**Survey quadcopter with a mapping camera**

**Who needs it**
- Surveyors who map quarries, building sites and fields. One person drives out, flies several blocks a day and changes batteries in the open.

**What it must do**
- Carry a mirrorless camera looking straight down: body 120 x 67 x 45 mm, lens 66 mm across, 520 g, tripod socket 1/4-20 UNC (ISO 1222).
- Carry up to 1.2 kg of payload, camera included.
- Hover for 0.55 h with the camera, on 22.2 V packs, since customers own the chargers. Hover power: 450 W.
- Give 30 N peak thrust at each rotor, for gusts.
- Keep the lens upright while the aircraft leans 25° sideways, and tilt it 40° fore and aft.
- Find its position by satellite, and send data and a live picture to the ground.

**Size and mass**
- 1030 mm between opposite rotor shafts.
- At most 7 kg at take-off with the camera.
- Packs into a case of 800 x 800 x 600 mm inside, without tools.

**Use in the field**
- Battery and payload are changed without tools.
- Flies in light rain.
- Survives a level touchdown at 1 m/s with the full payload.

**Business**
- 200 aircraft a year.
- Build cost: 5,000 euros at most, without the camera.
- We are a maker of light aircraft and instruments. In house or at regular suppliers we have composites, casting, moulding, machining, sheet metal, forming, printing, springs, gears, finishing and electronics assembly.

## Design

**Half an hour from one pack**

I set the take-off mass at 5.82 kg with the camera, so each rotor hovers at 5.82 x 9.81 / 4 = 14.3 N. Replacing the 520 g camera by the full 1.2 kg gives 6.5 kg and 15.9 N.

Neighbouring shafts are 515 x √2 = 728 mm apart. A 710 mm (28 inch) propeller leaves 18 mm between tips. It needs an ideal 55 W per rotor, 219 W in all, so 450 W asks for 49% overall efficiency. An 18 inch propeller would be easier to pack, but needs 340 W ideal and about 700 W electrical. The 22.2 V, 14 Ah pack holds 311 Wh, and would then last 27 minutes.

Each propeller is driven directly by a flat outrunner of 120 rpm per volt, rated at 0.68 N m continuous and 1.1 N m peak. Hover is about 1600 rpm by estimate. Even if all of a rotor's 112 W reached the shaft, that is 0.67 N m; I expect 0.5 N m. Torque grows with thrust, so 30 N asks for about 1.05 N m. Two 688 bearings, 16 mm apart between centres, carry the shaft.

**Arms that thrust holds open**

With its propellers removed, the aircraft still measures 1030 + 101 = 1131 mm over the pods. Plug-in arms would solve that, but they are loose pieces with power contacts open to rain. I fold each arm downward at a joint 270 mm from the centre.

The hinge pin lies 17 mm below the arm's axis, so thrust closes the joint. At 30 N the moment is 30 x 0.245 = 7.4 N m. The faces bear up to 11.4 mm above the axis, so the pin pulls with 7.4 / 0.0284 = 260 N. A hinge on top would put over 200 N on the latch. Here the sprung plunger, 34 mm above the pin, carries the arm when no thrust does: about 1.2 N m, or 35 N, when parked, and some four times that at touchdown. Two friction bushes of 0.7 N m each brake a dropped arm.

The blades are set 7° off square before folding, so that neighbours pass each other.

**A metal box inside a thin ball**

A moulded carbon hull could carry the arms, but it needs large moulds and hours of lay-up for each of 200 aircraft. The cost aim decides against it. Four 7075 stub tubes run into the hull as spars, between a deck and a keel of 1 mm 6061. Four bent webs close the box.

Peak thrust puts 30 x 0.412 = 12.4 N m on each spar's rivet group. Across the 40 mm tube that is a couple of 309 N, or 103 N on each of three rivets above and three below. Bearing stress in the 0.5 mm wall is 64 MPa.

Vibration sets the wall. In hover the rotor turns at 27 Hz and its blades pass at 53 Hz. With 0.5 kg at 385 mm from the outer rivet, a rigidly held 40 x 0.5 mm tube would swing at 48 Hz; real roots yield, and I estimate 32 to 46 Hz. Gusts take the rotor into that band: at 30 N the rotor turns at about 2300 rpm, or 38 Hz. A 1 mm wall is 1.9 times as stiff, and would push the arms toward the blade pass.

**Battery under the lid**

The pack is strapped to the deck. The lid turns 7.5° under four hooks and squeezes a 3 mm foam gasket by 0.8 mm. One lug is out of step, so it fits one way only, and two rubber loops keep it turned shut. Seven spring contacts serve the satellite receiver and compass in the lid, so it lifts off without a lead.

Four motors at 14 A draw 56 A, behind a 70 A fuse and an anti-spark plug. Supply wires and a CAN lead run inside each arm, with 27 mm of slack: a quarter turn at 17 mm radius. The controllers hang in the pods. The control and data aerials sit in housings under two stubs, and the video aerial on the payload carrier.

**Keeping the lens upright**

A frame around the camera could put both axes through its centre of mass, but would have to span the 120 mm body and suit one camera. I put a small cardan block above it, which leaves a steady torque to hold. With the payload's centre 53 mm below the axes:

- Roll at 30°: 1.2 x 9.81 x 0.053 x 0.5 = 0.31 N m. The servo gives 0.17 x 40/12 x 0.95 = 0.54 N m.
- Pitch at 45°: 0.44 N m. The servo gives 0.37 x 34/14 x 0.95 = 0.85 N m.

Each axis runs in a plain bush on the gear side and a 623 ball bearing on the other, so no payload weight hangs on a servo shaft. The mount slides 8 mm into three keyholes, a spring leaf locks it, and the slide joins ten contacts. Four silicone grommets isolate the carrier.

**Legs that spring**

Two bows of flat 7075 tube, 14 x 7 x 0.6 mm, stand on 600 mm skids and hold the lens 157 mm off the ground. They lie between rubber pads in split clamps, undrilled. At 1 m/s, 6.5 kg brings 3.3 J. Each foot springs at about 1.4 N/mm, so the peak is 67 N a foot. At 234 mm from the clamp, that is 15.7 N m on a 49 mm³ section: 320 MPa, against a yield of about 500.

**Processes for 200 aircraft**

- Deck, keel, carrier and brackets are laser-cut sheet, bent where needed, so each has one thickness.
- The tub is spun from 0.6 mm aluminium and must be round; printed nylon blends make the roots of the arms.
- The lid is thermoformed ASA, with draft on its hollows. Its hooks and lugs are on printed nylon rings, which need no tooling.
- Pod halves, 800 of each hand a year, are moulded in PC-ABS and split so that the tool simply opens and shuts.
- Collars, clamps, skid tees and the cardan block are milled, with inner corners that a cutter can reach.
- Pins, shafts, motor bases and bells are turned. Gear wheels are hobbed and hardened.
- Bows are rolled at 20 times their depth or more.
- Stators with their magnet rings, propellers, servos, radios, bearings, battery and fasteners are bought.

**Assembly and service**

The stubs go into the tub, then webs, keel, belly plate and deck. Collars and aerial housings follow, then the finished arms, boards, landing gear, battery, lid, propellers and camera mount. The 56 x 120 mm power board comes out through a 62 x 130 mm hatch under the battery. A 62 mm motor controller comes out through the pod's 66 mm mouth.

**Check against the brief**

- Shaft spacing 1030 mm: met.
- Mass under 7 kg: to be tested. The goal is 5.82 kg, but adding up pieces and cables gives nearer 6.4 kg. Each 100 g over costs some 2.6% more hover power.
- Payload 1.2 kg: to be tested. Hover then takes an estimated 0.61 of 0.68 N m, a thin margin for heat.
- Hover 0.55 h at 450 W on 22.2 V: time met at 450 W with a fifth in reserve, power to be tested. At 6.4 kg it asks for 56% overall efficiency. The flight uses 248 of 311 Wh, and with the reserve it needs 450 x 0.55 / 0.8 = 309 Wh. A 12 Ah pack holds 266 Wh, and would last 28 minutes, not 33. To hold 14 Ah in 1.53 kg, the pack must reach 203 Wh/kg, which takes denser and probably dearer cells. If the rotors fall short of 56%, the airframe must lose weight.
- 30 N per rotor: to be tested, with 5% of torque in hand. Its 2300 rpm also takes 19 V before winding losses, so the speed left on a nearly empty pack must be worked out.
- Camera angles: met with the camera, by ±30° roll and ±45° pitch; to be tested with a full payload whose centre hangs lower than 53 mm.
- Camera fit: met. The mount is drawn with the 120 x 67 x 45 mm body and 66 mm lens, held by a 1/4-20 UNC screw in its tripod socket.
- Satellite position, data and picture: fitted, to be tested.
- Case: met, at about 710 x 710 x 501 mm folded, in 800 x 800 x 600 mm.
- Battery and payload changes without tools: met, by the lid's loops, hook-and-loop straps, a hand plug and the mount's spring leaf.
- Light rain: to be tested. The pods are open below and rely on rain caps and baffles, and the payload board lies unsealed under the hull. It needs a coating or cover, which isn't in the model yet.
- Touchdown at 1 m/s: to be tested. At 7.1 kg, which the pieces and a full payload add up to, the bows reach about 335 MPa, and a landing on one skid loads them more, by a sum still to be done.
- Build cost: not costed. Parts and hours must be priced against the 5,000 euros before release. The sheet-and-tube frame, spun tub and thermoformed lid serve it.

The weakest spot is the arms' vibration margin between the rotors' turning and their blade pass. The first airframe needs a tap test. Arms that ring at 38 Hz or lower need stiffer roots or a slightly thicker wall, and must still stay clear of the 53 Hz blade pass.

design.py (build123d, millimetres) builds the pieces and their assembly, and ends with product, the parts list, where each made piece names the folder of its shop programs. Its other words: bodies: what moves as one, the first standing still; joins: how the copies of a body hold; joints: a tree, each at 0 in the pose drawn; stops: copies that meet at the end of a range; couples: gears, screws, belts and cables; springs: their two ends; cables: drawn only; order: each copy with the way it comes from, and how far; show: about six seconds of the product at work; yearly: how many are made in a year; spec: the ratings, loads, sizes and flows of such a product; drives: what moves each axis; tools: tool points with their payload; balances: it walks, flies, swims or balances. Part 1 of 4:

FILE: design.py
"""Survey quadcopter, 1030 mm, with a downward-looking camera mount. The nose points to -y, the left arm to +x."""

import functools
from math import acos, cos, degrees, pi, radians, sin, sqrt, tan

from build123d import *



# Axes
ROTOR_R = 515  # centre to each rotor shaft
FOLD_R = 270  # centre to the faces of each fold
ARM_Z = 350
ARMS = {"front": -90, "left": 0, "rear": 90, "right": 180}
BLADE_ANGLES = {"front": 123.5, "left": 74, "rear": 40, "right": 95}
FOLD_RANGE, ROLL_RANGE, PITCH_RANGE = 90, 30, 45
PARKED_ASKEW = 7  # off square to the arm, so that the blades of folded neighbours pass each other
CARDAN_Z = 252

# Fits and small holes
GLUE = 0.1  # bond line
RUNNING = 0.04  # off the shaft of a running fit
PRESS = 0.02  # on the shaft of a press fit, which is knurled there
LEAD_IN = 0.4
CLEAR = {2: 2.2, 2.5: 2.7, 3: 3.2, 4: 4.3}  # ISO 273, fine
PITCH = {2: 0.4, 2.5: 0.45, 3: 0.5, 4: 0.7, 5: 0.8}  # ISO 261, coarse
SHEET = 1.5
BOARD = 1.6
CLINCH_HOLE = 4.2  # for a self-clinching nut M3
WASHER = (3.2, 7, 0.5)  # ISO 7089, M3: bore, outside, thickness
INSERT_HOLE = 4  # for a heat-set insert M3
SUNK_HEAD = (8.96, 2.48)  # ISO 10642, M4: diameter, height
CONTACT_PITCH, CONTACT_STAND = 2.54, 1  # of spring contacts, and how far they stand out when pressed
CONTACT_BLOCK, PAD_BLOCK = (4, 4), (8, 3)  # width and height of the contacts and of their pads

# Hull: a ball, parted into tub and lid
HULL_R, HULL_Z = 162, 336
RIM_Z, SEAM_Z, CROWN_Z = 307, 385, 497
TUB_WALL, TUB_CORNER, LID_WALL = 0.6, 2.4, 1.1
ROOT_END, ROOT_FILLET, ROOT_D, ROOT_FOOT_D = 175, 12, 41.8, 53  # each blend is a bonded piece, with edges 0.8 thick that are filled
SEAT_ARC, BOSS_D, BOSS_H = 7, 8, 6  # the belly's seats
LIP_R, LIP_T, LIP_H, LIP_PLAY, LIP_FOOT_R, LIP_FOOT_T = 147, 2.2, 7.7, 0.4, 152, 1.6
KEY_BEARING, LIP_KEY, LID_KEY = 90, (16, 2), (6, 2)  # a key clocks each ring in its shell: the notch's diameter and depth
GASKET_ID, GASKET_OD, GASKET_T, GASKET_SQUEEZE, SEAM_GAP = 295, 302, 3, 0.8, 0.5
LAND_T, SKIRT_T, SKIRT_H, SKIRT_BOND = 1.5, 1.2, 11, 0.3  # of the ring in the lid's edge
SHOULDER_T = 1  # the lid stands on this shoulder of its ring, which is its lower edge
LUG_BEARINGS = (22, 112, 202, 277)  # one is out of step, so that the lid goes on one way only
LUG_W, LUG_T, LID_TURN = 6, 2.2, 7.5  # the lid locks by a clockwise turn, and the two loops keep it there
HOOK_END, HOOK_RAMP, ENTRY_END = 14, (6, 1.2), 25  # along the lip from the locked lug
LID_POLES, LID_CONTACT_BEARING, LID_CONTACT_R = 7, -30, 133  # the turn wipes them on to their pads
SHELF_W, SHELF_END, SHELF_H, LID_TAB_T, LID_PAD_DROP = 13, 121, 2.4, 3, 1.5  # the tabs that carry contacts and pads
RIDGE_W, HOLLOW_Z, HOLLOW_DRAFT, HOLLOW_FILLET, HOLLOW_EDGE = 112, 452, 4, 7, 4.5
PATCH_W, PATCH_TOP, PATCH_CORNER = 25, 500, 2
PATCH_T, PATCH_FEED, FEED_HOLE, LID_BOARD_D = 6, (2, 0), 0.85, 60  # the board is the patch's ground plane
PATCH_FRAME_W, PEG_D, PEG_HOLE, FRAME_PEGS = 34, 2.2, 2.5, ((14.8, 9), (-14.8, 9))  # off the middle, so that the board goes on one way only
LOOP_STUDS = {"tub": (-45, 13.5), "lid": (-36, 23)}  # bearing and elevation on the ball; a second pair lies opposite
STUD_FOOT, STUD_NECK, STUD_HEAD = (8, 2), (6, 2.6), (11, 2.6)  # diameter, height
STUD_THREAD, STUD_DRILL = 4.8, 5.6
STUD_SEAT = 0.05  # the shells come out this much fuller than the ball under a stud
LOOP_CORD = 2
BELLY_Z, BELLY_D, BELLY_T, BELLY_SCREW_R, BELLY_SCREWS = 312.2, 316, 0.8, 152, 8
BELLY_HOLE = 4.5  # the posts set the plate; its screws float under washers, so that each seat reaches the wall
FLOOR_Z = BELLY_Z + BELLY_T
POST_X, POST_Y = 70, 97

# Frame: the stubs run on as spars between deck and keel, and four webs close the box
FRAME_T, FRAME_R, FRAME_TIP, FRAME_MARGIN, FRAME_CORNER = 1, 137, 24, 6, 5
SPAR_END, RIVET_RS, RIVET_HOLE = 66, (76, 103, 130), 3.3
WEB_X, WEB_Y, WEB_START, WEB_BEND = 76, 103, 10, 1.5
WEB_TAB_W, WEB_TAB_YS, WEB_TAB_XS = 10, (32, 78), (30, 58)
WEB_HOLE_D, WEB_HOLE_YS, WEB_HOLE_XS = 16, (45, 78), (48,)
KEEL_HOLES = [(0, 22, 34), (46, 28, 32), (43, 76, 34), (95, 32, 22)]  # x, y and diameter, mirrored both ways
COLUMN_THREAD, LEG_STUD = 12, 8
BLIND_RIVET_D = 3.2  # body diameter
BLIND_RIVET_GRIP = 1.6  # stack that it is drawn set in
BLIND_RIVET_HEAD = 6.7  # head diameter
BLIND_RIVET_RIM = 0.45  # thickness of the head's rim, over the sheet
BLIND_RIVET_CROWN = 1.3  # height of the head over the sheet
BLIND_RIVET_SINK = 0.0  # depth of the 120 degree countersink, 0 for a dome head
BLIND_RIVET_BULB = 4.6  # diameter of the set blind end
BLIND_RIVET_MANDREL = 2  # mandrel diameter

# Battery and electronics
HATCH, HATCH_CORNER = (62, 130), 12  # under the battery; the power board and its plugs are reached through it
DECK_WIRE_HOLE, DECK_WIRE_D = (56, -74), 20
DECK_GROMMET = (15, 25, 2)  # bore, flange, its thickness
BATTERY_W, BATTERY_L, BATTERY_H, BATTERY_PAD = 76, 191, 61, 3
STRAP_W, STRAP_T, STRAP_Y, STRAP_SLOT = 20, 1.2, 40, 4
RADIO_X, RADIO_Y, RADIO_SCREW_Y = -62, 45, 17
DATA_RADIO, RECEIVER = (32, 54, 12), (24, 46, 10)
XT90_AT, XT90, XT90_FLANGE, XT90_SCREWS, XT90_PLUG_H = (60, 76), (11, 22, 12), (13, 40, 4), 32, 20
POWER_BOARD, POWER_HOLES = (56, 120), (46, 110)
STACK_BOARD, STACK_HOLES, STACK_X = (100, 56), (90, 46), 76
PAYLOAD_BOARD, PAYLOAD_HOLES = (76, 56), (66, 46)
BOARD_CORNER = 3
LOW_STANDOFF, STACK_STANDOFF, ESC_STANDOFF, ESC_STUD, GRILLE_STANDOFF = 8, 12, 10, 8, 20
BOBBIN_D, BOBBIN_H = 8, 8
SOCKET_AT, SOCKET_THREAD, SOCKET_FLANGE, SOCKET_TAIL, SOCKET_CUPS = (-43, 76), 10, 3, 12, 3  # IEC 61076-2-104, M8
PLUG_REACH, PLUG_RING, PLUG_BODY_D, PLUG_BEND, PLUG_ARM = 6.5, 11, 12.5, 19, 24
PORT_AT, PORT_R, PORT_D = (0, -60), 5, 2
TRANSMITTER, TRANSMITTER_X = (13, 26, 5), -30

# Sockets of the boards: the bearing of the edge that they face out of, and their place along it
FLIGHT_SOCKETS = {"power": (180, -8), "receiver": (180, 10), "navigation": (0, -12)}
NAVIGATION_SOCKETS = {"radio": (0, 2), "lid": (180, 0), "flight": (0, -12)}
PAYLOAD_SOCKETS = {"supply": (90, 2), "mount": (0, 0), "video": (-90, -20)}
LID_SOCKET_Y = 27
# Upright sockets and terminals, by their middles
POWER_SOCKETS = {"plus": (16, 29.5), "minus": (16, 44), "payload": (-10, 52), "flight": (6, -54)}
OUTLET, OUTLET_CAN = (18, 9), (18, -2)  # the left motor's; the others are turned with their arms
ESC_INLET, ESC_CAN, XT30_PITCH, XT90_PITCH = (-26, 0), (-23, 10), 5, 10.9
PHASE_PADS, PHASE_HOLE = [(26.5, y) for y in (8, 0, -8)], 2.15
BULLET_D, BULLET_L, BULLET_Z = 3.4, 14, 3.5  # the connectors of the motor's leads; z above the board

# Arms
ARM_D, ARM_WALL = 40, 0.5  # the wall tunes the arms to lie between the rotors' turning and their blade pass
SPIGOT_D = ARM_D - 2 * ARM_WALL - 2 * GLUE
TUBE_SCREW_X, TUBE_SCREW_ANGLES = 6, (45, 135, 225, 315)  # from the tube's end
POD_PIN_X, POD_PIN_D, POD_PIN_WALL = 67, 3, 0.6  # ISO 8752; from the rotor shaft, which it sets upright

# Fold: x from the joint face; the latch is on the -y side
COLLAR_W, COLLAR_T = 42, 5.5
COLLAR_SPIGOT, COLLAR_BORE, COLLAR_FLATS, WIRE_BORE = 14, 36.6, 32, 14  # the bore has a flat behind each screw
COLLAR_POCKET, COLLAR_WEB = (35, 20), 2.5  # behind the joint face, between the knuckles
PIN_Z, KNUCKLE_R = 17, 4
KNUCKLE_W, TONGUE_W, KNUCKLE_PLAY = 20, 4, 0.1
RELIEF_DEPTH, RELIEF_Z, RELIEF_CORNER = 4.2, 11.4, 1.5
CABLE_BUSH_BORE, CABLE_BUSH_FLANGE = 12, (17, 1)
SEAL_D, SEAL_W, SEAL_T, SEAL_GROOVE_W, SEAL_GROOVE_DEPTH = 18.5, 1.8, 1.5, 2, 1
PIN_D, PIN_HEAD_D, PIN_HEAD_H = 4, 7.5, 2.5
BUSH_D, BUSH_L, BUSH_GRIP = 5.5, 10, 0.04  # friction bushes, tight on the pin
PIN_CLIP, PIN_END = (3.2, 7, 0.6), 1.2  # DIN 6799: groove, outside, thickness
PLUNGER_D, PLUNGER_NOSE, PLUNGER_BACK, CATCH_BORE = 5, 0.7, 6, 5.1  # from the arm's middle plane
NOSE_BEVEL, NOSE_TAPER, NOSE_TAPER_L = 30, 8, 2  # the closing arm pushes the bevel back, and the taper draws the arm home
GUIDE_D, STEM_D, STEM_END_D, STEM_FLAT, STEM_THREAD = 3.6, 3, 2.5, 0.85, 4  # the flat keeps the bevel facing outward
KNOB_FOOT, KNOB_NECK, KNOB_HEAD = (5.5, 1), (4.2, 4), (7.5, 2.2)  # diameter, height; long enough for two fingertips
SPRING_BORE, SPRING_SEAT = 4.8, 19
SPRING_D, SPRING_WIRE, SPRING_COILS, SPRING_FREE = 4.7, 0.45, 8, 18.5
LATCH_TRAVEL, PLUG_L = 3.5, 6
LATCH_W, LOBE_X, LOBE_Z, LOBE_R, LOBE_HOLE = 9, -5, 14.5, 7.5, 2.5
BUMPER_D, BUMPER_H = 12, 8
PAD_X, PAD_W, PAD_T, PAD_LIP = (6, 20), 10, 2.5, 2

# Pod and motor: z from the arm's axis
POD_PROFILE, POD_EDGE = [(43, -32), (50.5, -2), (44, 30)], 6  # radius and z of its foot, belly and top
POD_MOUTH_D, POD_WALL, POD_CROWN = 66, 1.5, 0.6  # the pod is two bonded halves
NECK_END, NECK_FILLET, NECK_SPIGOT, NECK_BORE = 60, 7, 20, 35  # from the rotor shaft
BAFFLE_X, BAFFLE_T, BAFFLE_HOLE = 78, 4, 7.6  # it keeps rain out of the arm, and grips the cables
BAFFLE_HOLE_Z, BAFFLE_SLIT = -8, (0.6, 21)  # the slit opens for the plugs
BULKHEAD_Z, BULKHEAD_T, BULKHEAD_D, BULKHEAD_HOLE = 2.5, 2.5, 96.6, 13.5
BULKHEAD_WINDOW, BULKHEAD_SPOKE_W, BULKHEAD_CORNER = (23, 44), (23, 8), 4  # the spokes taper from the axis to the rim, as the rotor's moment does
BULKHEAD_KEY = 1.5  # wide; a key in each pod half lies in a notch of the bulkhead
SHELF_R, SHELF_T, SHELF_ARC = 46.3, (1, 1.5), 280  # the ribs that hold the bulkhead: inner edge, thickness at tip and root, sweep
ESC_D, ESC_HOLES, ESC_Z = 62, 37, BULKHEAD_Z - ESC_STANDOFF
GRILLE_D, GRILLE_T, GRILLE_SLOT, GRILLE_PITCH = 65.4, 0.5, 1.5, 4.5
MOTOR_Z = BULKHEAD_Z + BULKHEAD_T
MOTOR_PCD = 30
BASE_H, BASE_LIP, BASE_LIP_D, BASE_COLLAR, BASE_RELIEF = 23, 2, 14, (44, 1), 41.6
BASE_HUB_D, BASE_WINDOW_D, SPOKE_W, SPOKE_H, WINDOW_CORNER = 20, 39, 8, 9, 3
BEARING_688, BEARING_623 = (8, 16, 5, 10.6, 13.4), (3, 10, 4, 5.2, 7.6)  # bore, outside, width, shoulders of the two rings
BEARING_GAP = BASE_H - BASE_LIP - 2 * BEARING_688[2]
INNER_SPACER, OUTER_SPACER = (8.1, 10.4), (14, 15.9)  # bore, outside
STATOR_D, STATOR_BORE, STATOR_H, STATOR_TEETH, COIL_OVER = 72, 42, 8, 24, 2.5
STATOR_Z = MOTOR_Z + BASE_H - BASE_COLLAR[1] - STATOR_H
RING_D, RING_BORE, RING_H, MAGNETS, AIR_GAP = 80, 77.4, 14, 28, 0.5
BELL_Z, BELL_FLANGE, BELL_SPIGOT, BELL_BOSS_D = 32, 1, 1.5, 10.4
BELL_HUB_D, BELL_ARM_W, BELL_LOBE_D = 16, 4, 7.5
BELL_SPOKES, BELL_SPOKE_W, BELL_WINDOW = 8, 4, (22.5, 36)
SHAFT_HEAD, SHAFT_THREAD, SHAFT_DRILL = (10, 5), 9, 32  # drilled deep, for lightness
SHAFT_PILOT = 8.5  # the plain length in the bell, which holds it square ahead of the knurl
HUB_Z = 42  # the propeller's seat
CAP_D, CAP_FLAT_R, CAP_DOME_R, CAP_T = 100, 21, 40, 0.5
BELL_TOP = HUB_Z - CAP_T
PROP_SCREWS = 24  # side of their square

# Propeller that turns anticlockwise, 28 inch: z from its seat
HUB_L, HUB_W, HUB_T, HUB_BORE = 36, 34, 4.5, 10.1
BLADE = [  # radius, leading edge y and z, trailing edge y and z, thickness, land at the edges
    (18, 17, 2.25, -17, 2.25, 4.5, 4.5),
    (24, 18, 2.9, -17.5, 1.6, 4.4, 3.4),
    (32, 21, 4.6, -20, -0.9, 4.3, 2.0),
    (43, 26, 7.0, -23.5, -5.8, 4.2, 1.2),
    (56, 29.5, 8.7, -26, -11.3, 4.1, 1.0),
    (72, 31.5, 9.2, -28, -15.0, 3.9, 0.9),
    (92, 32.5, 8.6, -27.5, -15.3, 3.6, 0.8),
    (120, 32.5, 7.2, -24.5, -13.0, 3.3, 0.8),
    (155, 31.5, 5.6, -20.5, -10.0, 2.9, 0.8),
    (195, 30, 4.2, -17, -7.5, 2.6, 0.8),
    (235, 27.5, 3.0, -14, -5.6, 2.3, 0.8),
    (270, 25, 2.2, -12.5, -4.4, 2.0, 0.8),
    (298, 22.5, 1.6, -11.5, -3.7, 1.8, 0.8),
    (318, 20, 1.6, -10.5, -2.9, 1.7, 0.8),
    (332, 17, 2.8, -9.5, -0.9, 1.5, 0.8),
    (342, 13.5, 4.6, -8.5, 1.7, 1.4, 0.8),
    (349, 9.5, 6.3, -7, 4.2, 1.2, 0.8),
    (353, 5.5, 7.3, -5, 6.0, 1.1, 0.8),
    (355, 2, 7.7, -2.5, 7.2, 1.0, 0.8),
]
CAMBER = 0.03  # of the chord

# Antenna housings under the front and right stubs
HOUSING_R, HOUSING_D, HOUSING_WALL = 215, 43, 1.3
FRONT_HOUSING_Z, RIGHT_HOUSING_Z, RIGHT_CAP_H, FRONT_CAP_H = 287, 264, 28, 2
SADDLE_T, SADDLE_END, SADDLE_W = 1, 250, 46
CONDUIT_D, CONDUIT_Z = 30, 330
CONDUIT_WIRE_Z, CONDUIT_WIRE_D = 322, 10  # it passes an SMA plug
CAP_SPIGOT, CAP_BARB, CAP_BARBS, CAP_BARB_W = 9, 0.35, 3, 8  # each cap snaps in, and comes out with its aerial
DATA_AERIAL, CONTROL_AERIAL = (10, 66), (30, 16)  # diameter, height

# Landing gear
BOW_Z, BOW_T, BOW_W, BOW_WALL, BOW_CORNER = 298.7, 7, 14, 0.6, 2
BOW_FLAT, BOW_BENDS, BOW_END = 88, [(140, 41), (360, 43)], 15  # half the straight top; radius and angle; straight foot
SKID_D, SKID_WALL, SKID_L, SKID_CAP_H = 12, 0.6, 600, 2
TEE_D, TEE_L, TEE_SPIGOT = 14.4, 44, 20
SKID_Z = TEE_D / 2
CLAMP_L, CLAMP_W, CLAMP_H, CLAMP_SCREW_Y = 14, 26, 7.5, 10  # each half
BOW_PAD, BOW_PAD_SQUEEZE = (8, 14, 1.5), 0.2  # the bow is not drilled: it lies between rubber pads, and can rock there
CLAMP_SLOT = BOW_T / 2 + BOW_PAD[2] - BOW_PAD_SQUEEZE
POST_L, POST_NUT_H = 50, 2
SPACER_D, UPPER_SPACER, LOCK_NUT_H = 10, BELLY_Z - BOW_Z - CLAMP_H, 4
GROMMET_D, GROMMET_H, GROMMET_HOLE = 12, 9.5, 9.3
THUMB_D, THUMB_L = 9, 20
CLAMP_Z = BOW_Z - CLAMP_H
GROMMET_Z = CLAMP_Z - POST_NUT_H - GROMMET_H / 2  # its middle

# Camera mount
CARRIER_T = 2  # carrier and camera plate bear the full payload in a hard landing
CARRIER_Z = GROMMET_Z - CARRIER_T / 2
CARRIER_TOP = CARRIER_Z + CARRIER_T
CARRIER_ARM_W, CARRIER_EYE_D, CARRIER_WINDOW = 14, 16, (34, 62)
VIDEO_AERIAL_AT, SMA_HOLE = (-87, 73), 6.5  # clear of the camera's swing
ADAPTER_D, ADAPTER_GAP, ADAPTER_SCREW_R, ADAPTER_SCREW_SPREAD = 100, 5, 44, 13  # four pairs of screws
ADAPTER_Z = CARRIER_Z - ADAPTER_GAP - SHEET
KEY_R, KEY_ANGLES, KEY_SLIDE, KEY_PLAY = 36, (180, 60, -45), 8, 0.4  # uneven, so that the mount goes in one way only
KEY_BODY, KEY_NECK, KEY_HEAD = (10, 4.8), (4.6, 1.7), (7, 1.3)  # diameter, height; the body stops under the plate, and the lifted leaf clears the head
KEY_LEAD_IN = 0.2  # under the head
LEAF_T, LEAF_W, LEAF_TAIL, LEAF_SCREWS = 0.8, 13, -112, (16, 24)
LEAF_SET_X, LEAF_SET = -7, 1.5  # a bend a third of the way from its screws makes the leaf press beside the stud
MOUNT_D, MOUNT_Z = 84, ADAPTER_Z - KEY_BODY[1] - KEY_NECK[1]
MOUNT_WINDOW_X, MOUNT_WINDOW_D = 16, 19
MOUNT_POLES, MOUNT_CONTACT_X = 10, 32  # the slide into the keyholes wipes them on to their pads
YOKE_T, YOKE_W, YOKE_BEND = 3, 16, 4
ROLL_YOKE_IN, PITCH_YOKE_IN, YOKE_SCREWS = 32, 22, {"roll": 13, "pitch": 8}  # half widths
CAMERA_PLATE_Z, CAMERA_POST = 227.5, 8
CAMERA_PLATE_TOP = CAMERA_PLATE_Z + CARRIER_T
CAMERA_POST_X, CAMERA_POST_YS, CAMERA_PLATE_BAR = 48, (-22, 19), 9  # drawn in, to clear the carrier in full roll and pitch together
CRADLE_T, CRADLE_CHAMFER, CRADLE_WINDOW = 2.5, 17, (28, 30)
CRADLE_Z = CAMERA_PLATE_Z - CAMERA_POST - CRADLE_T
CRADLE_X, CRADLE_FRONT, CRADLE_TAB_W, CRADLE_TAB_Z, CRADLE_BEND, TAB_CORNER = (-67, 63), -42, 44, 188, 2.5, 6
CAMERA_W, CAMERA_Y, CAMERA_T, CAMERA_PAD = 120, (-37.5, 29.5), 29, 4
CAMERA_Z = CRADLE_Z - 0.75 * CAMERA_PAD  # its back, which squeezes the pad
LENS_AT, LENS_D, LENS_L, LENS_RIBS, GRIP_W, GRIP_H = (15, -2), 66, 28, 60, 34, 16
CAMERA_DIALS, DIAL_D, DIAL_RIBS, SHUTTER_AT, EYEPIECE_AT = ((-50, -10), (-32, -10)), 16, 20, (-38, -35), (51, -31)
TRIPOD_Z, TRIPOD_D, TRIPOD_HOLE = 199, 6.35, 6.6  # ISO 1222, 1/4-20 UNC
CAMERA_PORT = (-16, 203)  # y and z
ROLL_CASE, PITCH_CASE, SERVO_AXIS = (23.5, 8, 17), (23, 12, 27.5), 5.5  # length, width and height of the servos
SERVO_NECK, NECK_PLAY, NECK_DROP = (7, 1.5), 0.02, 0.2  # the flanks of the neck's seat set the centre distance, and its bottom is clear
PRESSURE_ANGLE, BACKLASH = 20, 0.025  # off each gear's teeth
GEARS = {"roll": (0.5, 12, 40, 0.4), "pitch": (0.6, 14, 34, 0.35)}  # module, teeth of pinion and wheel, and the pinion's shift
GEAR_WALL, GEAR_Z, GEAR_W, WHEEL_PCD = 3.5, 4, 4, 9  # from the top of the servo's case
JOURNAL_D, JOURNAL_FILLET, JOURNAL_BUSH = 4, 0.5, (5.5, 3)  # each wheel's stub, and its bush's outside and length
BLOCK_WALL, BLOCK_CORNER, SERVO_PLAY, POCKET_RELIEF = 1.4, 2.2, 0.1, 3.2
SHIM_T, AXLE_BOSS, AXLE_HOLE = 0.5, (7, 6), (7, 9)  # the boss's width and height; depths of thread and drill
COVER_T, COVER_NIP, COVER_HOLE = 2, 0.1, (5, 6.2)  # each servo stands proud by the nip, and its cover clamps it; depths of thread and drill
COVER_MARGIN, COVER_SETBACK, COVER_TAIL, ROLL_COVER_W = 3, 3.5, 3.3, 14  # the screws stand beside the case, behind its top, and beyond its foot
ROLL_LEAD_Y, PITCH_LEAD_X, LEAD_CHANNEL = -14, 4, (4.2, 2.9)  # where the servo leads leave the block; width and depth

UP = (Align.CENTER, Align.CENTER, Align.MIN)
DOWN = (Align.CENTER, Align.CENTER, Align.MAX)


def polar(r, angle):
    return r * cos(radians(angle)), r * sin(radians(angle))


def corners(w, l):
    return [(sx * w / 2, sy * l / 2) for sx, sy in ((1, 1), (-1, 1), (-1, -1), (1, -1))]


def half_section(points):
    """The half section of a round piece about z, from (diameter, z) points."""
    with BuildSketch(Plane.XZ) as section:
        Polygon(*[(d / 2, z) for d, z in points], align=None)
    return section.sketch


def tapped_bore(d, thread, drilled, z=0):
    """(diameter, z) points of a blind tapped hole that opens downward at z, from its drill's point to its mouth."""
    core = d - PITCH[d]
    return [(0, z + drilled + 0.3 * core), (core, z + drilled), (core, z + thread), (d, z + thread), (d, z)]


def on_ball(bearing, elevation, r):
    """A place on the hull's ball with z pointing outward."""
    return Rot(0, 0, bearing) * Rot(0, 90 - elevation, 0) * Pos(0, 0, r)


def on_edge(size, bearing, along):
    """A place on the edge of a board with x pointing outward."""
    return Rot(0, 0, bearing) * Pos(size[bearing // 90 % 2] / 2, along)


def mirrored(x, y):
    """A point with its images in both axes."""
    return sorted({(sx * x, sy * y) for sx in (1, -1) for sy in (1, -1)})


def contact_window(poles, block):
    """Length and width of the hole that a row of contacts or pads is bonded in."""
    return poles * CONTACT_PITCH + 2 * GLUE, block[0] + 2 * GLUE


POSTS = corners(2 * POST_X, 2 * POST_Y)
BELLY_BEARINGS = [(k + 0.5) * 360 / BELLY_SCREWS for k in range(BELLY_SCREWS)]
BELLY_HOLES = [polar(BELLY_SCREW_R, a) for a in BELLY_BEARINGS]
KEYS = [polar(KEY_R, a) for a in KEY_ANGLES]
CAMERA_POSTS = [(s * CAMERA_POST_X, y) for s in (1, -1) for y in CAMERA_POST_YS]
WHEEL_HOLES = [polar(WHEEL_PCD / 2, a) for a in (45, 135, 225, 315)]
MOTOR_HOLES = [polar(MOTOR_PCD / 2, a) for a in (0, 90, 180, 270)]
ESC_POSTS = corners(ESC_HOLES, ESC_HOLES)
RADIO_HOLES = [(RADIO_X, s * RADIO_Y + t * RADIO_SCREW_Y) for s in (1, -1) for t in (1, -1)]
XT90_HOLES = [(XT90_AT[0], XT90_AT[1] + s * XT90_SCREWS / 2) for s in (1, -1)]
STACK_POSTS = [(STACK_X - y, x) for x, y in corners(*STACK_HOLES)]
RIVETS = [polar(r, a) for a in ARMS.values() for r in RIVET_RS]
ADAPTER_HOLES = [polar(ADAPTER_SCREW_R, a + s * ADAPTER_SCREW_SPREAD) for a in ARMS.values() for s in (1, -1)]
DECK_Z, KEEL_Z = ARM_Z + ARM_D / 2, ARM_Z - ARM_D / 2 - FRAME_T
ALONG_ARM = Pos(0, 0, ARM_Z - HULL_Z) * Rot(0, 90, 0)


# ---------------------------------------------------------------- hull; the origin of its pieces is the ball's centre


@functools.cache
def hull_form(grow):
    """The ball with a root along +x blended into it; grown by an even amount."""
    start = HULL_R - ARM_D
    with BuildPart() as form:
        Sphere(HULL_R + grow, rotation=(0, 0, 45))
        with Locations(ALONG_ARM * Pos(0, 0, start)):
            Cylinder(ROOT_D / 2 + grow, ROOT_END + grow - start, align=UP)
        fillet([e for e in form.edges() if e.geom_type not in (GeomType.CIRCLE, GeomType.LINE) and e.length > 1], ROOT_FILLET - grow)
    return form.part


TUB_FOOT, FLOOR, SEAM = RIM_Z - HULL_Z, FLOOR_Z - HULL_Z, SEAM_Z - HULL_Z
LEDGE = SEAM - SEAM_GAP
LAND = LEDGE + GASKET_T - GASKET_SQUEEZE  # the underside of the lid's ring
CEILING = LEDGE - TUB_WALL - GLUE - LIP_FOOT_T
SHOULDER = SEAM + SHOULDER_T
LID_RIM = SHOULDER + GLUE
LID_PADS = SEAM + SKIRT_H - LID_TAB_T - LID_PAD_DROP  # their face
TUB_STUDS, LID_STUDS = ([on_ball(bearing + turn, elevation, HULL_R) for turn in (0, 180)] for bearing, elevation in LOOP_STUDS.values())
LUG_PLACES = [Rot(0, 0, bearing) for bearing in LUG_BEARINGS]
LID_CONTACTS = Rot(0, 0, LID_CONTACT_BEARING) * Pos(LID_CONTACT_R, 0, 0)
LID_KEY_PLACE = Rot(0, 0, KEY_BEARING) * Location((HULL_R, 0, LID_RIM + LID_KEY[1] - LID_KEY[0] / 2), (0, 90, 0))
LIP_KEY_AT = polar(LIP_R + GLUE + LIP_KEY[1] - LIP_KEY[0] / 2, KEY_BEARING)
CONDUIT_WAY = Pos(HULL_R - 10, 0, CONDUIT_WIRE_Z - HULL_Z) * Rot(0, 90, 0)
CONDUIT_HOLES = [Rot(0, 0, ARMS[arm]) * CONDUIT_WAY * Pos(0, 0, 10) for arm in ("front", "right")]


def bayonet_slot():
    """An entry, a ramp and a hook in the lip, at +x.."""
    floor, roof, top = LAND - 0.6, LAND + LUG_T, LEDGE + LIP_H
    with BuildPart() as slot:
        with BuildSketch(Plane.YZ.offset(LIP_R - 6)):
            hook = [(HOOK_END, top), (HOOK_END, roof + HOOK_RAMP[1]), (HOOK_END - HOOK_RAMP[0], roof), (-LUG_W / 2, roof)]
            Polygon((-LUG_W / 2, floor), (ENTRY_END, floor), (ENTRY_END, top), *hook, align=None)
        extrude(amount=10)
    return slot.part


def tub_section(inset):
    """The ball up to its flat top, shrunk by an even amount."""
    with BuildSketch(Plane.XZ) as section:
        Circle(HULL_R - inset)
        with Locations((0, LEDGE - inset)):
            Rectangle(2 * HULL_R, 2 * HULL_R, align=(Align.MIN, Align.MAX), mode=Mode.INTERSECT)
        fillet([v for v in section.vertices() if v.X > LIP_R and v.Y > LEDGE / 2], TUB_CORNER - inset)
    return section.sketch


def make_tub():
    """A shell that hangs on the four spars; the gasket lies on its ledge."""
    with BuildPart() as tub:
        revolve(tub_section(0), Axis.Z)
        revolve(tub_section(TUB_WALL), Axis.Z, mode=Mode.SUBTRACT)
        split(bisect_by=Plane.XY.offset(TUB_FOOT))
        Cylinder(LIP_R + GLUE, HULL_R, align=UP, mode=Mode.SUBTRACT)
        with Locations(LIP_KEY_AT):
            Cylinder(LIP_KEY[0] / 2, HULL_R, align=UP, mode=Mode.SUBTRACT)
        with Locations(*[Rot(0, 0, a) * ALONG_ARM for a in ARMS.values()]):
            Cylinder(ARM_D / 2 + GLUE, FOLD_R, align=UP, mode=Mode.SUBTRACT)
        with Locations(*CONDUIT_HOLES):
            Hole(CONDUIT_WIRE_D / 2, 10)
        with Locations(*TUB_STUDS):
            Hole(CLEAR[3] / 2, 4)
    return tub.part


def make_lip_ring():
    """The lid locks on it, and draws its foot up against the tub's ledge.."""
    mouth, foot, top, seat = LIP_R - LIP_T, CEILING + LIP_FOOT_T, LEDGE + LIP_H, LID_PADS - CONTACT_STAND - 1
    length, width = contact_window(LID_POLES, CONTACT_BLOCK)
    with BuildPart() as ring:
        with BuildSketch(Plane.XZ):
            Polygon((mouth, CEILING), (LIP_FOOT_R, CEILING), (LIP_FOOT_R, foot), (LIP_R, foot), (LIP_R, top - 2), (LIP_R - 0.7, top), (mouth, top), align=None)
        revolve(axis=Axis.Z)
        with BuildSketch(Plane.XY.offset(foot)):  # the key lies flush in the ledge, under the gasket
            with Locations(LIP_KEY_AT):
                Circle(LIP_KEY[0] / 2 - GLUE)
            Circle(LIP_R - LIP_T / 2, mode=Mode.SUBTRACT)
        extrude(amount=LEDGE - foot)
        with Locations(*LUG_PLACES):
            add(bayonet_slot(), mode=Mode.SUBTRACT)
        with Locations(LID_CONTACTS * Pos(0, 0, CEILING)):  # shelf for the lid's contacts
            with Locations((SHELF_END - LID_CONTACT_R, 0, 0)):
                Box(mouth + 1 - SHELF_END, SHELF_W, SHELF_H, align=(Align.MIN, Align.CENTER, Align.MIN))
            Box(length + 2 * SKIRT_T, width + 2 * SKIRT_T, seat - CEILING, align=UP)
            Box(length, width, seat - CEILING, align=UP, mode=Mode.SUBTRACT)
    return ring.part


def make_belly_seat():
    """Eight hold the belly's edge. The belly is their jig: each lies on it, slides out to the tub's wall, and is screwed tight while its bond sets.
    The slit between them drains the hull behind its drip rim.."""
    with BuildPart() as seat:
        with BuildSketch(Plane.XZ.rotated((0, 0, -SEAT_ARC / 2))):
            with Locations((BELLY_SCREW_R + BOSS_D / 4, FLOOR)):
                Rectangle(HULL_R - BELLY_SCREW_R, BOSS_H, align=Align.MIN)
            Circle(HULL_R - TUB_WALL - GLUE, mode=Mode.INTERSECT)
        revolve(axis=Axis.Z, revolution_arc=SEAT_ARC)
        with Locations((BELLY_SCREW_R, 0, FLOOR)):
            Cylinder(BOSS_D / 2, BOSS_H, align=UP)
            Cylinder(INSERT_HOLE / 2, BOSS_H, align=UP, mode=Mode.SUBTRACT)
    return seat.part


def make_arm_root():
    """The blend from the tub to a stub along +x. It seals the hole, and carries no load."""
    with BuildPart() as root:
        add(hull_form(0))
        with Locations(Pos(0, 0, -1) * ALONG_ARM):
            Cylinder(ROOT_FOOT_D / 2, FOLD_R, align=UP, mode=Mode.INTERSECT)
        Sphere(HULL_R + GLUE, rotation=(0, 0, 90), mode=Mode.SUBTRACT)
        with Locations(ALONG_ARM):
            Cylinder(ARM_D / 2 + GLUE, FOLD_R, align=UP, mode=Mode.SUBTRACT)
    return root.part


def make_aerial_root():
    """It is notched for the lead from its housing.."""
    with BuildPart() as root:
        add(make_arm_root())
        with Locations(CONDUIT_WAY):
            Cylinder(CONDUIT_WIRE_D / 2, ARM_D, align=UP, mode=Mode.SUBTRACT)
    return root.part


def lid_form(inset):
    """The ball's top with its flat crown and its two hollows, shrunk by an even amount."""
    wall, floor = RIDGE_W / 2 - inset, HOLLOW_Z - HULL_Z - inset
    with BuildPart() as form:
        Sphere(HULL_R - inset, rotation=(0, 0, 90))
        with BuildSketch(Plane.XZ) as hollows:
            for s in (1, -1):
                lean = polar(HULL_R / 2, 90 + HOLLOW_DRAFT)
                Polygon(*[(s * wall, floor), (s * HULL_R, floor), (s * HULL_R, floor + lean[1]), (s * (wall + lean[0]), floor + lean[1])][::s], align=None)
            fillet([v for v in hollows.vertices() if abs(abs(v.X) - wall) < 0.01], HOLLOW_FILLET + inset)
        extrude(amount=HULL_R, both=True, mode=Mode.SUBTRACT)
        ball = form.faces().filter_by(GeomType.SPHERE)[0]
        fillet([e for e in ball.edges() if abs(e.center().X) > wall / 2], HOLLOW_EDGE - inset)
        split(bisect_by=Plane.XY.offset(CROWN_Z - HULL_Z - inset), keep=Keep.BOTTOM)
    return form.part


def patch_window():
    with BuildSketch() as window:
        RectangleRounded(PATCH_W + 2 * GLUE, PATCH_W + 2 * GLUE, PATCH_CORNER + GLUE)
    return window.sketch


def make_lid():
    with BuildPart() as lid:
        add(lid_form(0))
        split(bisect_by=Plane.XY.offset(LID_RIM))
        add(lid_form(LID_WALL), mode=Mode.SUBTRACT)
        with Locations(LID_KEY_PLACE):
            Cylinder(LID_KEY[0] / 2, HULL_R - LIP_R, align=DOWN, mode=Mode.SUBTRACT)
        with Locations(*LID_STUDS):
            Hole(CLEAR[3] / 2, 4)
        with BuildSketch(Plane.XY.offset(CROWN_Z - HULL_Z)):
            add(patch_window())
        extrude(amount=-PATCH_T, mode=Mode.SUBTRACT)
    return lid.part


def make_patch_frame():
    """It is bonded round the patch under the crown, and sets the board's height and the compass's bearing.."""
    with BuildPart() as frame:
        with BuildSketch(Plane.XY.offset(PATCH_TOP - PATCH_T - HULL_Z)):
            RectangleRounded(PATCH_FRAME_W, PATCH_FRAME_W, 2 * PATCH_CORNER)
            add(patch_window(), mode=Mode.SUBTRACT)
        extrude(amount=PATCH_T)
        add(lid_form(LID_WALL + GLUE), mode=Mode.INTERSECT)
        with Locations(*[(x, -y, PATCH_TOP - PATCH_T - HULL_Z) for x, y in FRAME_PEGS]):
            Cylinder(PEG_D / 2, BOARD, align=DOWN)
    return frame.part


def make_lid_ring():
    """It is bonded in the lid's edge up to its shoulder, and holds that round. Its land lies on the gasket, and its lugs run under the hooks of the lip.."""
    r, bore, tab, outside = HULL_R - LID_WALL - SKIRT_BOND, LIP_R + LIP_PLAY, SEAM + SKIRT_H - LID_TAB_T, GASKET_OD / 2 + LIP_PLAY
    with BuildSketch(Plane.XZ) as skirt:
        with Locations((bore, LAND)):
            Rectangle(HULL_R - bore, SEAM + SKIRT_H - LAND, align=Align.MIN)
        Circle(r - SKIRT_T, mode=Mode.SUBTRACT)
        Polygon((bore, LAND), (outside, LAND), (outside, SHOULDER), (HULL_R, SHOULDER), (HULL_R, LAND + LAND_T), (bore, LAND + LAND_T), align=None)
        Circle(r, mode=Mode.INTERSECT)
    with BuildPart() as ring:
        with Locations((0, 0, SEAM)):  # shoulder and key are flush with the ball
            Cylinder(HULL_R, SHOULDER_T, align=UP)
        with Locations(LID_KEY_PLACE):
            Cylinder(LID_KEY[0] / 2 - GLUE, HULL_R - LIP_R, align=DOWN)
        split(bisect_by=Plane.XY.offset(SEAM))
        Sphere(HULL_R, mode=Mode.INTERSECT)
        Cylinder(outside, HULL_R, align=UP, mode=Mode.SUBTRACT)
        revolve(skirt.sketch, Axis.Z)
        with Locations(*[place * Pos(LIP_R - LIP_T - 0.5, 0, LAND) for place in LUG_PLACES]):
            Box(7, LUG_W, LUG_T, align=(Align.MIN, Align.CENTER, Align.MIN))
        with Locations(LID_CONTACTS * Pos(0, 0, tab)):
            with Locations((SHELF_END - LID_CONTACT_R, 0, 0)):
                Box(sqrt((r - SKIRT_T) ** 2 - tab**2) - SHELF_END, SHELF_W, LID_TAB_T, align=(Align.MIN, Align.CENTER, Align.MIN))
            Box(*contact_window(LID_POLES, PAD_BLOCK), LID_TAB_T, align=UP, mode=Mode.SUBTRACT)
    return ring.part


def make_lid_gasket():
    with BuildPart() as gasket:
        with BuildSketch():
            Circle(GASKET_OD / 2)
            Circle(GASKET_ID / 2, mode=Mode.SUBTRACT)
        extrude(amount=GASKET_T)
    return gasket.part


def headed_stud(foot, neck, head, d=3, lead_in=0):
    """A foot, a neck and a head, each by diameter and height; tapped from the foot. lead_in: a chamfer under the head."""
    z1, z2, top = foot[1], foot[1] + neck[1], foot[1] + neck[1] + head[1]
    under = [(head[0] - 2 * lead_in, z2)] * (lead_in > 0) + [(head[0], z2 + lead_in)]
    outside = [(foot[0], 0), (foot[0], z1), (neck[0], z1), (neck[0], z2), *under, (head[0], top - LEAD_IN), (head[0] - 2 * LEAD_IN, top), (0, top)]
    with BuildPart() as stud:
        revolve(half_section(tapped_bore(d, STUD_THREAD, STUD_DRILL) + outside), Axis.Z)
    return stud.part


def make_loop_stud():
    return headed_stud(STUD_FOOT, STUD_NECK, STUD_HEAD)


def loop_plane(turn):
    """The plane of a lid loop through the necks of its two studs, and their distance."""
    a, b = (on_ball(bearing + turn, elevation, HULL_R + STUD_FOOT[1] + STUD_NECK[1] / 2).position for bearing, elevation in LOOP_STUDS.values())
    return Plane(origin=(a + b) / 2, x_dir=b - a, z_dir=a + b), (b - a).length


def make_lid_loop():
    span, r = loop_plane(0)[1], (STUD_NECK[0] + LOOP_CORD) / 2 - 0.05
    with BuildPart() as loop:
        with BuildSketch(mode=Mode.PRIVATE) as course:
            SlotCenterToCenter(span, 2 * r)
        with BuildSketch(Plane.YZ):
            with Locations((r, 0)):
                Circle(LOOP_CORD / 2)
        sweep(path=course.wire())
    return loop.part


def make_belly_plate():
    with BuildPart() as plate:
        with BuildSketch():
            Circle(BELLY_D / 2)
            with Locations(*BELLY_HOLES):
                Circle(BELLY_HOLE / 2, mode=Mode.SUBTRACT)
            with Locations(*POSTS):
                Circle(CLEAR[4] / 2, mode=Mode.SUBTRACT)
            with Locations(SOCKET_AT):
                Circle(SOCKET_THREAD / 2 + 0.1, mode=Mode.SUBTRACT)
            with Locations(PORT_AT):
                with PolarLocations(PORT_R, 6):  # static port for the barometer, and drain
                    Circle(PORT_D / 2, mode=Mode.SUBTRACT)
        extrude(amount=BELLY_T)
    return plate.part


def frame_plan():
    """What deck and keel share: the outline, holes for rivets and columns, and slots for the webs' tabs.."""
    quarter = [(FRAME_R, FRAME_TIP / 2), (WEB_X + FRAME_MARGIN, WEB_Y + FRAME_MARGIN), (FRAME_TIP / 2, FRAME_R)]
    half = quarter + [(-x, y) for x, y in quarter[::-1]]
    with BuildSketch() as plan:
        Polygon(*half, *[(-x, -y) for x, y in half], align=None)
        fillet(plan.vertices(), FRAME_CORNER)
        with Locations(*RIVETS):
            Circle(RIVET_HOLE / 2, mode=Mode.SUBTRACT)
        with Locations(*POSTS):
            Circle(CLEAR[4] / 2, mode=Mode.SUBTRACT)
        with Locations(*[p for y in WEB_TAB_YS for p in mirrored(WEB_X, y)]):
            Rectangle(FRAME_T + 2 * GLUE, WEB_TAB_W + 2 * GLUE, mode=Mode.SUBTRACT)
        with Locations(*[p for x in WEB_TAB_XS for p in mirrored(x, WEB_Y)]):
            Rectangle(WEB_TAB_W + 2 * GLUE, FRAME_T + 2 * GLUE, mode=Mode.SUBTRACT)
    return plan.sketch


def make_deck():
    with BuildPart() as deck:
        with BuildSketch():
            add(frame_plan())
            RectangleRounded(*HATCH, HATCH_CORNER, mode=Mode.SUBTRACT)
            with Locations(*corners(BATTERY_W + STRAP_T + 1, 2 * STRAP_Y)):
                SlotCenterToCenter(STRAP_W + 1, STRAP_SLOT, rotation=90, mode=Mode.SUBTRACT)
            with Locations(*STACK_POSTS, *RADIO_HOLES, *XT90_HOLES):
                Circle(CLEAR[3] / 2, mode=Mode.SUBTRACT)
            with Locations(DECK_WIRE_HOLE):
                Circle(DECK_WIRE_D / 2, mode=Mode.SUBTRACT)
            with Locations(XT90_AT):
                RectangleRounded(XT90[0] + 0.6, XT90[1] + 0.6, 2, mode=Mode.SUBTRACT)
            with Locations(LID_CONTACTS):  # it passes their shelf on its way in
                RectangleRounded(2 * (LID_CONTACT_R - SHELF_END + 1), SHELF_W + 2, 2, mode=Mode.SUBTRACT)
        extrude(amount=FRAME_T)
    return deck.part


def make_keel():
    with BuildPart() as keel:
        with BuildSketch():
            add(frame_plan())
            for x, y, d in KEEL_HOLES:
                with Locations(*mirrored(x, y)):
                    Circle(d / 2, mode=Mode.SUBTRACT)
            with Locations(*corners(*POWER_HOLES)):
                Circle(CLEAR[3] / 2, mode=Mode.SUBTRACT)
        extrude(amount=FRAME_T)
    return keel.part

def make_corner_web():
    """It saddles two neighbouring spars, and carries the shear between them when the aircraft yaws."""
    with BuildPart() as web:
        with BuildSketch():
            RectangleRounded(2 * WEB_X + FRAME_T, 2 * WEB_Y + FRAME_T, WEB_BEND + FRAME_T)
            RectangleRounded(2 * WEB_X - FRAME_T, 2 * WEB_Y - FRAME_T, WEB_BEND, mode=Mode.SUBTRACT)
            with Locations((WEB_START, WEB_START)):
                Rectangle(FRAME_R, FRAME_R, align=Align.MIN, mode=Mode.INTERSECT)
        extrude(amount=ARM_D / 2, both=True)
        for leg, tabs, holes in ((Plane.YZ.offset(WEB_X), WEB_TAB_YS, WEB_HOLE_YS), (Plane.XZ.offset(-WEB_Y), WEB_TAB_XS, WEB_HOLE_XS)):
            with BuildSketch(leg):
                with Locations(*[(along, 0) for along in tabs]):
                    Rectangle(WEB_TAB_W, ARM_D + 2 * FRAME_T)
            extrude(amount=FRAME_T / 2, both=True)
            with BuildSketch(leg):
                Circle(ARM_D / 2 + GLUE)
                with Locations(*[(along, 0) for along in holes]):
                    Circle(WEB_HOLE_D / 2)
            extrude(amount=FRAME_T, both=True, mode=Mode.SUBTRACT)
    return web.part


def make_battery_pad():
    with BuildPart() as pad:
        with BuildSketch():
            RectangleRounded(BATTERY_W - 1, BATTERY_L - 6, 5)
            RectangleRounded(*HATCH, HATCH_CORNER, mode=Mode.SUBTRACT)
            with Locations(*mirrored(0, RIVET_RS[0])):
                Circle(4, mode=Mode.SUBTRACT)
        extrude(amount=BATTERY_PAD)
    return pad.part


def bare_board(size, holes):
    with BuildPart() as board:
        with BuildSketch():
            RectangleRounded(*size, BOARD_CORNER)
            with Locations(*corners(*holes)):
                Circle(CLEAR[3] / 2, mode=Mode.SUBTRACT)
        extrude(amount=BOARD)
    return board.part


def make_power_board():
    return bare_board(POWER_BOARD, POWER_HOLES)


def make_flight_board():
    return bare_board(STACK_BOARD, STACK_HOLES)


def make_navigation_board():
    return bare_board(STACK_BOARD, STACK_HOLES)


def make_payload_board():
    return bare_board(PAYLOAD_BOARD, PAYLOAD_HOLES)


def make_lid_board():
    with BuildPart() as board:
        with BuildSketch():
            Circle(LID_BOARD_D / 2)
            with Locations(PATCH_FEED):
                Circle(FEED_HOLE / 2, mode=Mode.SUBTRACT)
            with Locations(*FRAME_PEGS):
                Circle(PEG_HOLE / 2, mode=Mode.SUBTRACT)
        extrude(amount=BOARD)
    return board.part


def make_motor_board():
    with BuildPart() as board:
        with BuildSketch():
            Circle(ESC_D / 2)
            with Locations(*PHASE_PADS):
                Circle(PHASE_HOLE / 2, mode=Mode.SUBTRACT)
            with Locations(*ESC_POSTS):
                Circle(CLEAR[3] / 2, mode=Mode.SUBTRACT)
        extrude(amount=BOARD)
    return board.part


def stub_form(grow):
    """The hull with a root and its stub along +x, grown by an even amount."""
    with BuildPart() as form:
        add(hull_form(grow))
        with Locations(ALONG_ARM):
            Cylinder(ARM_D / 2 + grow, FOLD_R, align=UP)
    return form.part


def antenna_housing(bottom):
    """A can that hangs under a stub along +x, with a saddle on the stub and a conduit to the hull."""
    axis, low, r = ARM_Z - HULL_Z, bottom - HULL_Z, HOUSING_D / 2
    conduit = Pos(HULL_R - 10, 0, CONDUIT_Z - HULL_Z) * Rot(0, 90, 0)
    with BuildPart() as saddle:
        add(stub_form(GLUE + SADDLE_T))
        with BuildSketch(Plane.YZ.offset(HULL_R - 10)):
            with Locations((0, CONDUIT_Z - HULL_Z + SADDLE_W / 4 + 1)):
                SlotOverall(1.5 * SADDLE_W, SADDLE_W, rotation=90)
        extrude(amount=FOLD_R, mode=Mode.INTERSECT)
    with BuildPart() as housing:
        add(saddle.part)
        with Locations((HOUSING_R, 0, low)):
            Cylinder(r, axis - low + 2, align=UP)
        with Locations(conduit):
            Cylinder(CONDUIT_D / 2, HOUSING_R - HULL_R + 10, align=UP)
        with BuildSketch(Plane.XZ):
            edge = [(SADDLE_END, axis - 22), (HOUSING_R + 20, axis - 12), (HOUSING_R, axis - 0.5), (HOUSING_R - 20, axis - 10), (HULL_R - 12, axis - 10)]
            Polygon((HULL_R - 12, low), (SADDLE_END, low), *edge, align=None)
        extrude(amount=SADDLE_W, both=True, mode=Mode.INTERSECT)
        add(stub_form(GLUE), mode=Mode.SUBTRACT)
        with Locations((HOUSING_R, 0, low)):
            Cylinder(r - HOUSING_WALL, axis - ARM_D / 2 - 2 - low, align=UP, mode=Mode.SUBTRACT)
        with Locations((HOUSING_R, 0, low + CAP_SPIGOT - 2.5)):  # groove for the cap's barb
            Cylinder(r - HOUSING_WALL + CAP_BARB + GLUE, 2.5, align=UP, mode=Mode.SUBTRACT)
        with Locations(CONDUIT_WAY):
            Cylinder(CONDUIT_WIRE_D / 2, HOUSING_R - HULL_R + 10, align=UP, mode=Mode.SUBTRACT)
    return housing.part


def make_front_housing():
    return antenna_housing(FRONT_HOUSING_Z)


def make_right_housing():
    return antenna_housing(RIGHT_HOUSING_Z)


def cap_spigot():
    """The housing's wall bends over three barbs, and a squeeze between them frees them.."""
    d, top = HOUSING_D - 2 * HOUSING_WALL - 2 * GLUE, CAP_SPIGOT
    barb = d + 2 * (GLUE + CAP_BARB)
    with BuildPart() as spigot:
        revolve(half_section([(d - 1, top - 2.4), (barb, top - 2.4), (barb, top - 1.6), (d - LEAD_IN, top), (d - 1, top)]), Axis.Z)
        with PolarLocations(d / 2, CAP_BARBS):
            Box(6, CAP_BARB_W, top, align=UP, mode=Mode.INTERSECT)
        revolve(half_section([(d - 3, -1), (d, -1), (d, top - 1), (d - LEAD_IN, top), (d - 3, top)]), Axis.Z)
    return spigot.part


def make_front_housing_cap():
    with BuildPart() as cap:
        Cylinder(HOUSING_D / 2, FRONT_CAP_H, align=DOWN)
        fillet(cap.edges().sort_by(Axis.Z)[0], 1)
        add(cap_spigot())
    return cap.part


def make_right_housing_cap():
    r, wall = HOUSING_D / 2, HOUSING_WALL + GLUE + 1.5
    with BuildPart() as cap:
        Cylinder(r, RIGHT_CAP_H, align=DOWN)
        fillet(cap.edges().sort_by(Axis.Z)[0], r - 3)
        with BuildPart(mode=Mode.SUBTRACT) as room:
            with Locations((0, 0, -2)):
                Cylinder(r - HOUSING_WALL, RIGHT_CAP_H - HOUSING_WALL - 2, align=DOWN)
            fillet(room.edges().sort_by(Axis.Z)[0], r - 3 - HOUSING_WALL)
            Cylinder(r - wall, 3, align=DOWN)
        add(cap_spigot())
        with Locations((0, 0, 1 - RIGHT_CAP_H)):
            Cylinder(DATA_AERIAL[0] / 2 + 1.5, 13, align=UP)  # socket for the aerial
        with Locations((0, 0, 3 - RIGHT_CAP_H)):
            Cylinder(DATA_AERIAL[0] / 2 + GLUE, 12, align=UP, mode=Mode.SUBTRACT)
        with Locations((-9, 0, -RIGHT_CAP_H)):
            Cylinder(1.5, 6, align=UP, mode=Mode.SUBTRACT)  # drain
    return cap.part


# ---------------------------------------------------------------- arms and folds; x runs outward along the arm


def tube_screw_places(x):
    """Where the four screws of a collar pass the tube's outside, with z pointing outward."""
    return [Pos(x, 0, 0) * Rot(a, 0, 0) * Pos(0, 0, ARM_D / 2) for a in TUBE_SCREW_ANGLES]


STUB_L = FOLD_R - COLLAR_T - SPAR_END
ARM_L = ROTOR_R - NECK_END - FOLD_R - COLLAR_T


RIVET_PLACES = [Pos(r - SPAR_END, 0, 0) * Rot(a, 0, 0) * Pos(0, 0, ARM_D / 2) for r in RIVET_RS for a in (0, 180)]
POD_PIN_PLACE = Location((ARM_L + NECK_END - POD_PIN_X, ARM_D / 2, 0), (-90, 0, 0))


def arm_tube(length, screws_at, places, d, depth):
    """The collar's screws and the holes at the other end are drilled in one jig, which sets the fold and the rotor square to the frame."""
    with BuildPart() as tube:
        with BuildSketch(Plane.YZ):
            Circle(ARM_D / 2)
            Circle(ARM_D / 2 - ARM_WALL, mode=Mode.SUBTRACT)
        extrude(amount=length)
        with Locations(*tube_screw_places(screws_at)):
            Hole(CLEAR[2.5] / 2, 3)
        with Locations(*places):
            Hole(d / 2, depth)
    return tube.part


def make_stub_tube():
    return arm_tube(STUB_L, STUB_L - TUBE_SCREW_X, RIVET_PLACES, RIVET_HOLE, 3)


def make_arm_tube():
    return arm_tube(ARM_L, TUBE_SCREW_X, [POD_PIN_PLACE], POD_PIN_D, ARM_D)


def collar_bore():
    with BuildSketch() as bore:
        Rectangle(COLLAR_FLATS, COLLAR_FLATS)
        Circle(COLLAR_BORE / 2, mode=Mode.INTERSECT)
        fillet(bore.vertices(), 6)
    return bore.sketch.rotate(Axis.Z, TUBE_SCREW_ANGLES[0])


def collar_pocket():
    with BuildSketch() as pocket:
        SlotOverall(*COLLAR_POCKET)
    return pocket.sketch


def collar(way, knuckles, reliefs):
    """Flange, spigot and knuckles of half a fold. way: the side of the joint face that it lies on; knuckles and reliefs: (side in z, y from, y to)."""
    end = COLLAR_T + COLLAR_SPIGOT
    spigot = [(0, COLLAR_T), (SPIGOT_D, COLLAR_T), (SPIGOT_D, end - LEAD_IN), (SPIGOT_D - 2 * LEAD_IN, end), (0, end)]
    with BuildPart() as half:
        with BuildSketch(Plane.YZ):
            Rectangle(COLLAR_W, COLLAR_W)
            Circle(WIRE_BORE / 2, mode=Mode.SUBTRACT)
        extrude(amount=way * COLLAR_T)
        with Locations(Rot(0, way * 90, 0)):
            add(revolve(half_section(spigot), Axis.Z, mode=Mode.PRIVATE))
        with BuildSketch(Plane.YZ.offset(way * COLLAR_T)):
            add(collar_bore())
        extrude(amount=way * COLLAR_SPIGOT, mode=Mode.SUBTRACT)
        with BuildSketch(Plane.YZ.offset(way * COLLAR_WEB)):
            add(collar_pocket())
        extrude(amount=way * COLLAR_T, mode=Mode.SUBTRACT)
        with BuildSketch(Plane.YZ):
            for side, y0, y1 in reliefs:
                with Locations(((y0 + y1) / 2, side * COLLAR_W / 2)):
                    RectangleRounded(y1 - y0, COLLAR_W - 2 * RELIEF_Z, RELIEF_CORNER)
        extrude(amount=way * RELIEF_DEPTH, mode=Mode.SUBTRACT)
        for side, y0, y1 in knuckles:
            with Locations((0, (y0 + y1) / 2, side * PIN_Z)):
                Cylinder(KNUCKLE_R, y1 - y0, rotation=(90, 0, 0))
        with Locations(*tube_screw_places(way * (COLLAR_T + TUBE_SCREW_X))):
            Hole(2.5 / 2, 5)  # M2.5
    return half.part


SIDE, FORK, SLOT, PAST = COLLAR_W / 2, KNUCKLE_W / 2 + KNUCKLE_PLAY, TONGUE_W / 2 + KNUCKLE_PLAY, COLLAR_W / 2 + 4
INNER_KNUCKLES = [(-1, -SIDE, -FORK), (-1, FORK, SIDE), (1, -SIDE, -SLOT), (1, SLOT, SIDE)]
INNER_RELIEFS = [(-1, -FORK, FORK), (1, -SLOT, SLOT)]
OUTER_KNUCKLES = [(-1, -KNUCKLE_W / 2, KNUCKLE_W / 2), (1, -TONGUE_W / 2, TONGUE_W / 2)]
OUTER_RELIEFS = [(-1, -PAST, -KNUCKLE_W / 2), (-1, KNUCKLE_W / 2, PAST), (1, -PAST, -TONGUE_W / 2), (1, TONGUE_W / 2, PAST)]


def make_inner_collar():
    with BuildPart() as half:
        add(collar(-1, INNER_KNUCKLES, INNER_RELIEFS))
        with BuildSketch(Plane.YZ):  # groove for the seal
            Circle((SEAL_D + SEAL_GROOVE_W) / 2)
            Circle((SEAL_D - SEAL_GROOVE_W) / 2, mode=Mode.SUBTRACT)
        extrude(amount=-SEAL_GROOVE_DEPTH, mode=Mode.SUBTRACT)
        with Locations(Location((0, SIDE, -PIN_Z), (-90, 0, 0))):
            Hole(PIN_D / 2, COLLAR_W)  # H7
        with Locations(Location((0, SIDE, PIN_Z), (-90, 0, 0))):
            Hole(PLUNGER_D / 2, SIDE + SPRING_SEAT - 0.6)  # H7
            Hole(SPRING_BORE / 2, SIDE + SPRING_SEAT)
            Hole(CLEAR[3] / 2, COLLAR_W)
    return half.part


def make_outer_collar():
    with BuildPart() as half:
        add(collar(1, OUTER_KNUCKLES, OUTER_RELIEFS))
        with Locations(Location((0, SIDE, -PIN_Z), (-90, 0, 0))):
            Hole(BUSH_D / 2, COLLAR_W)  # H7
        with Locations(Location((0, SIDE, PIN_Z), (-90, 0, 0))):
            Hole(CATCH_BORE / 2, COLLAR_W)  # H7
    return half.part


CLIP_AT = COLLAR_W + SHEET + LATCH_TRAVEL + 0.2  # from under the hinge pin's head
PIN_SEAT = SIDE - FORK - 1
STEM_END = SIDE + SHEET + STEM_THREAD  # from the arm's middle plane
NOSE_D = PLUNGER_D - RUNNING - 2 * NOSE_TAPER_L * tan(radians(NOSE_TAPER))
GUIDE_END = SPRING_SEAT - LATCH_TRAVEL  # this shoulder of the plunger stops on the spring's seat


def grooved_end(d, at, clip):
    """(diameter, z) points of a pin's end that points down, with a groove for a clip that bears at z = -at."""
    groove, _, t = clip
    far = at + t + 0.05
    end = far + PIN_END
    return [(0, -end), (d - 2 * LEAD_IN, -end), (d, LEAD_IN - end), (d, -far), (groove, -far), (groove, -at), (d, -at)]


def pin_head():
    return [(PIN_HEAD_D, 0), (PIN_HEAD_D, PIN_HEAD_H - LEAD_IN), (PIN_HEAD_D - 2 * LEAD_IN, PIN_HEAD_H), (0, PIN_HEAD_H)]


def make_hinge_pin():
    run, tight = PIN_D - RUNNING, PIN_D + PRESS
    shank = grooved_end(run, CLIP_AT, PIN_CLIP) + [(run, -PIN_SEAT - 0.5), (tight, -PIN_SEAT), (tight, 0)]
    with BuildPart() as pin:
        revolve(half_section(shank + pin_head()), Axis.Z)
    return pin.part


def make_latch_plug():
    tight = PLUNGER_D + PRESS
    with BuildPart() as plug:
        revolve(half_section([(0, -PLUG_L), (tight - 2 * LEAD_IN, -PLUG_L), (tight, LEAD_IN - PLUG_L), (tight, 0)] + pin_head()), Axis.Z)
    return plug.part
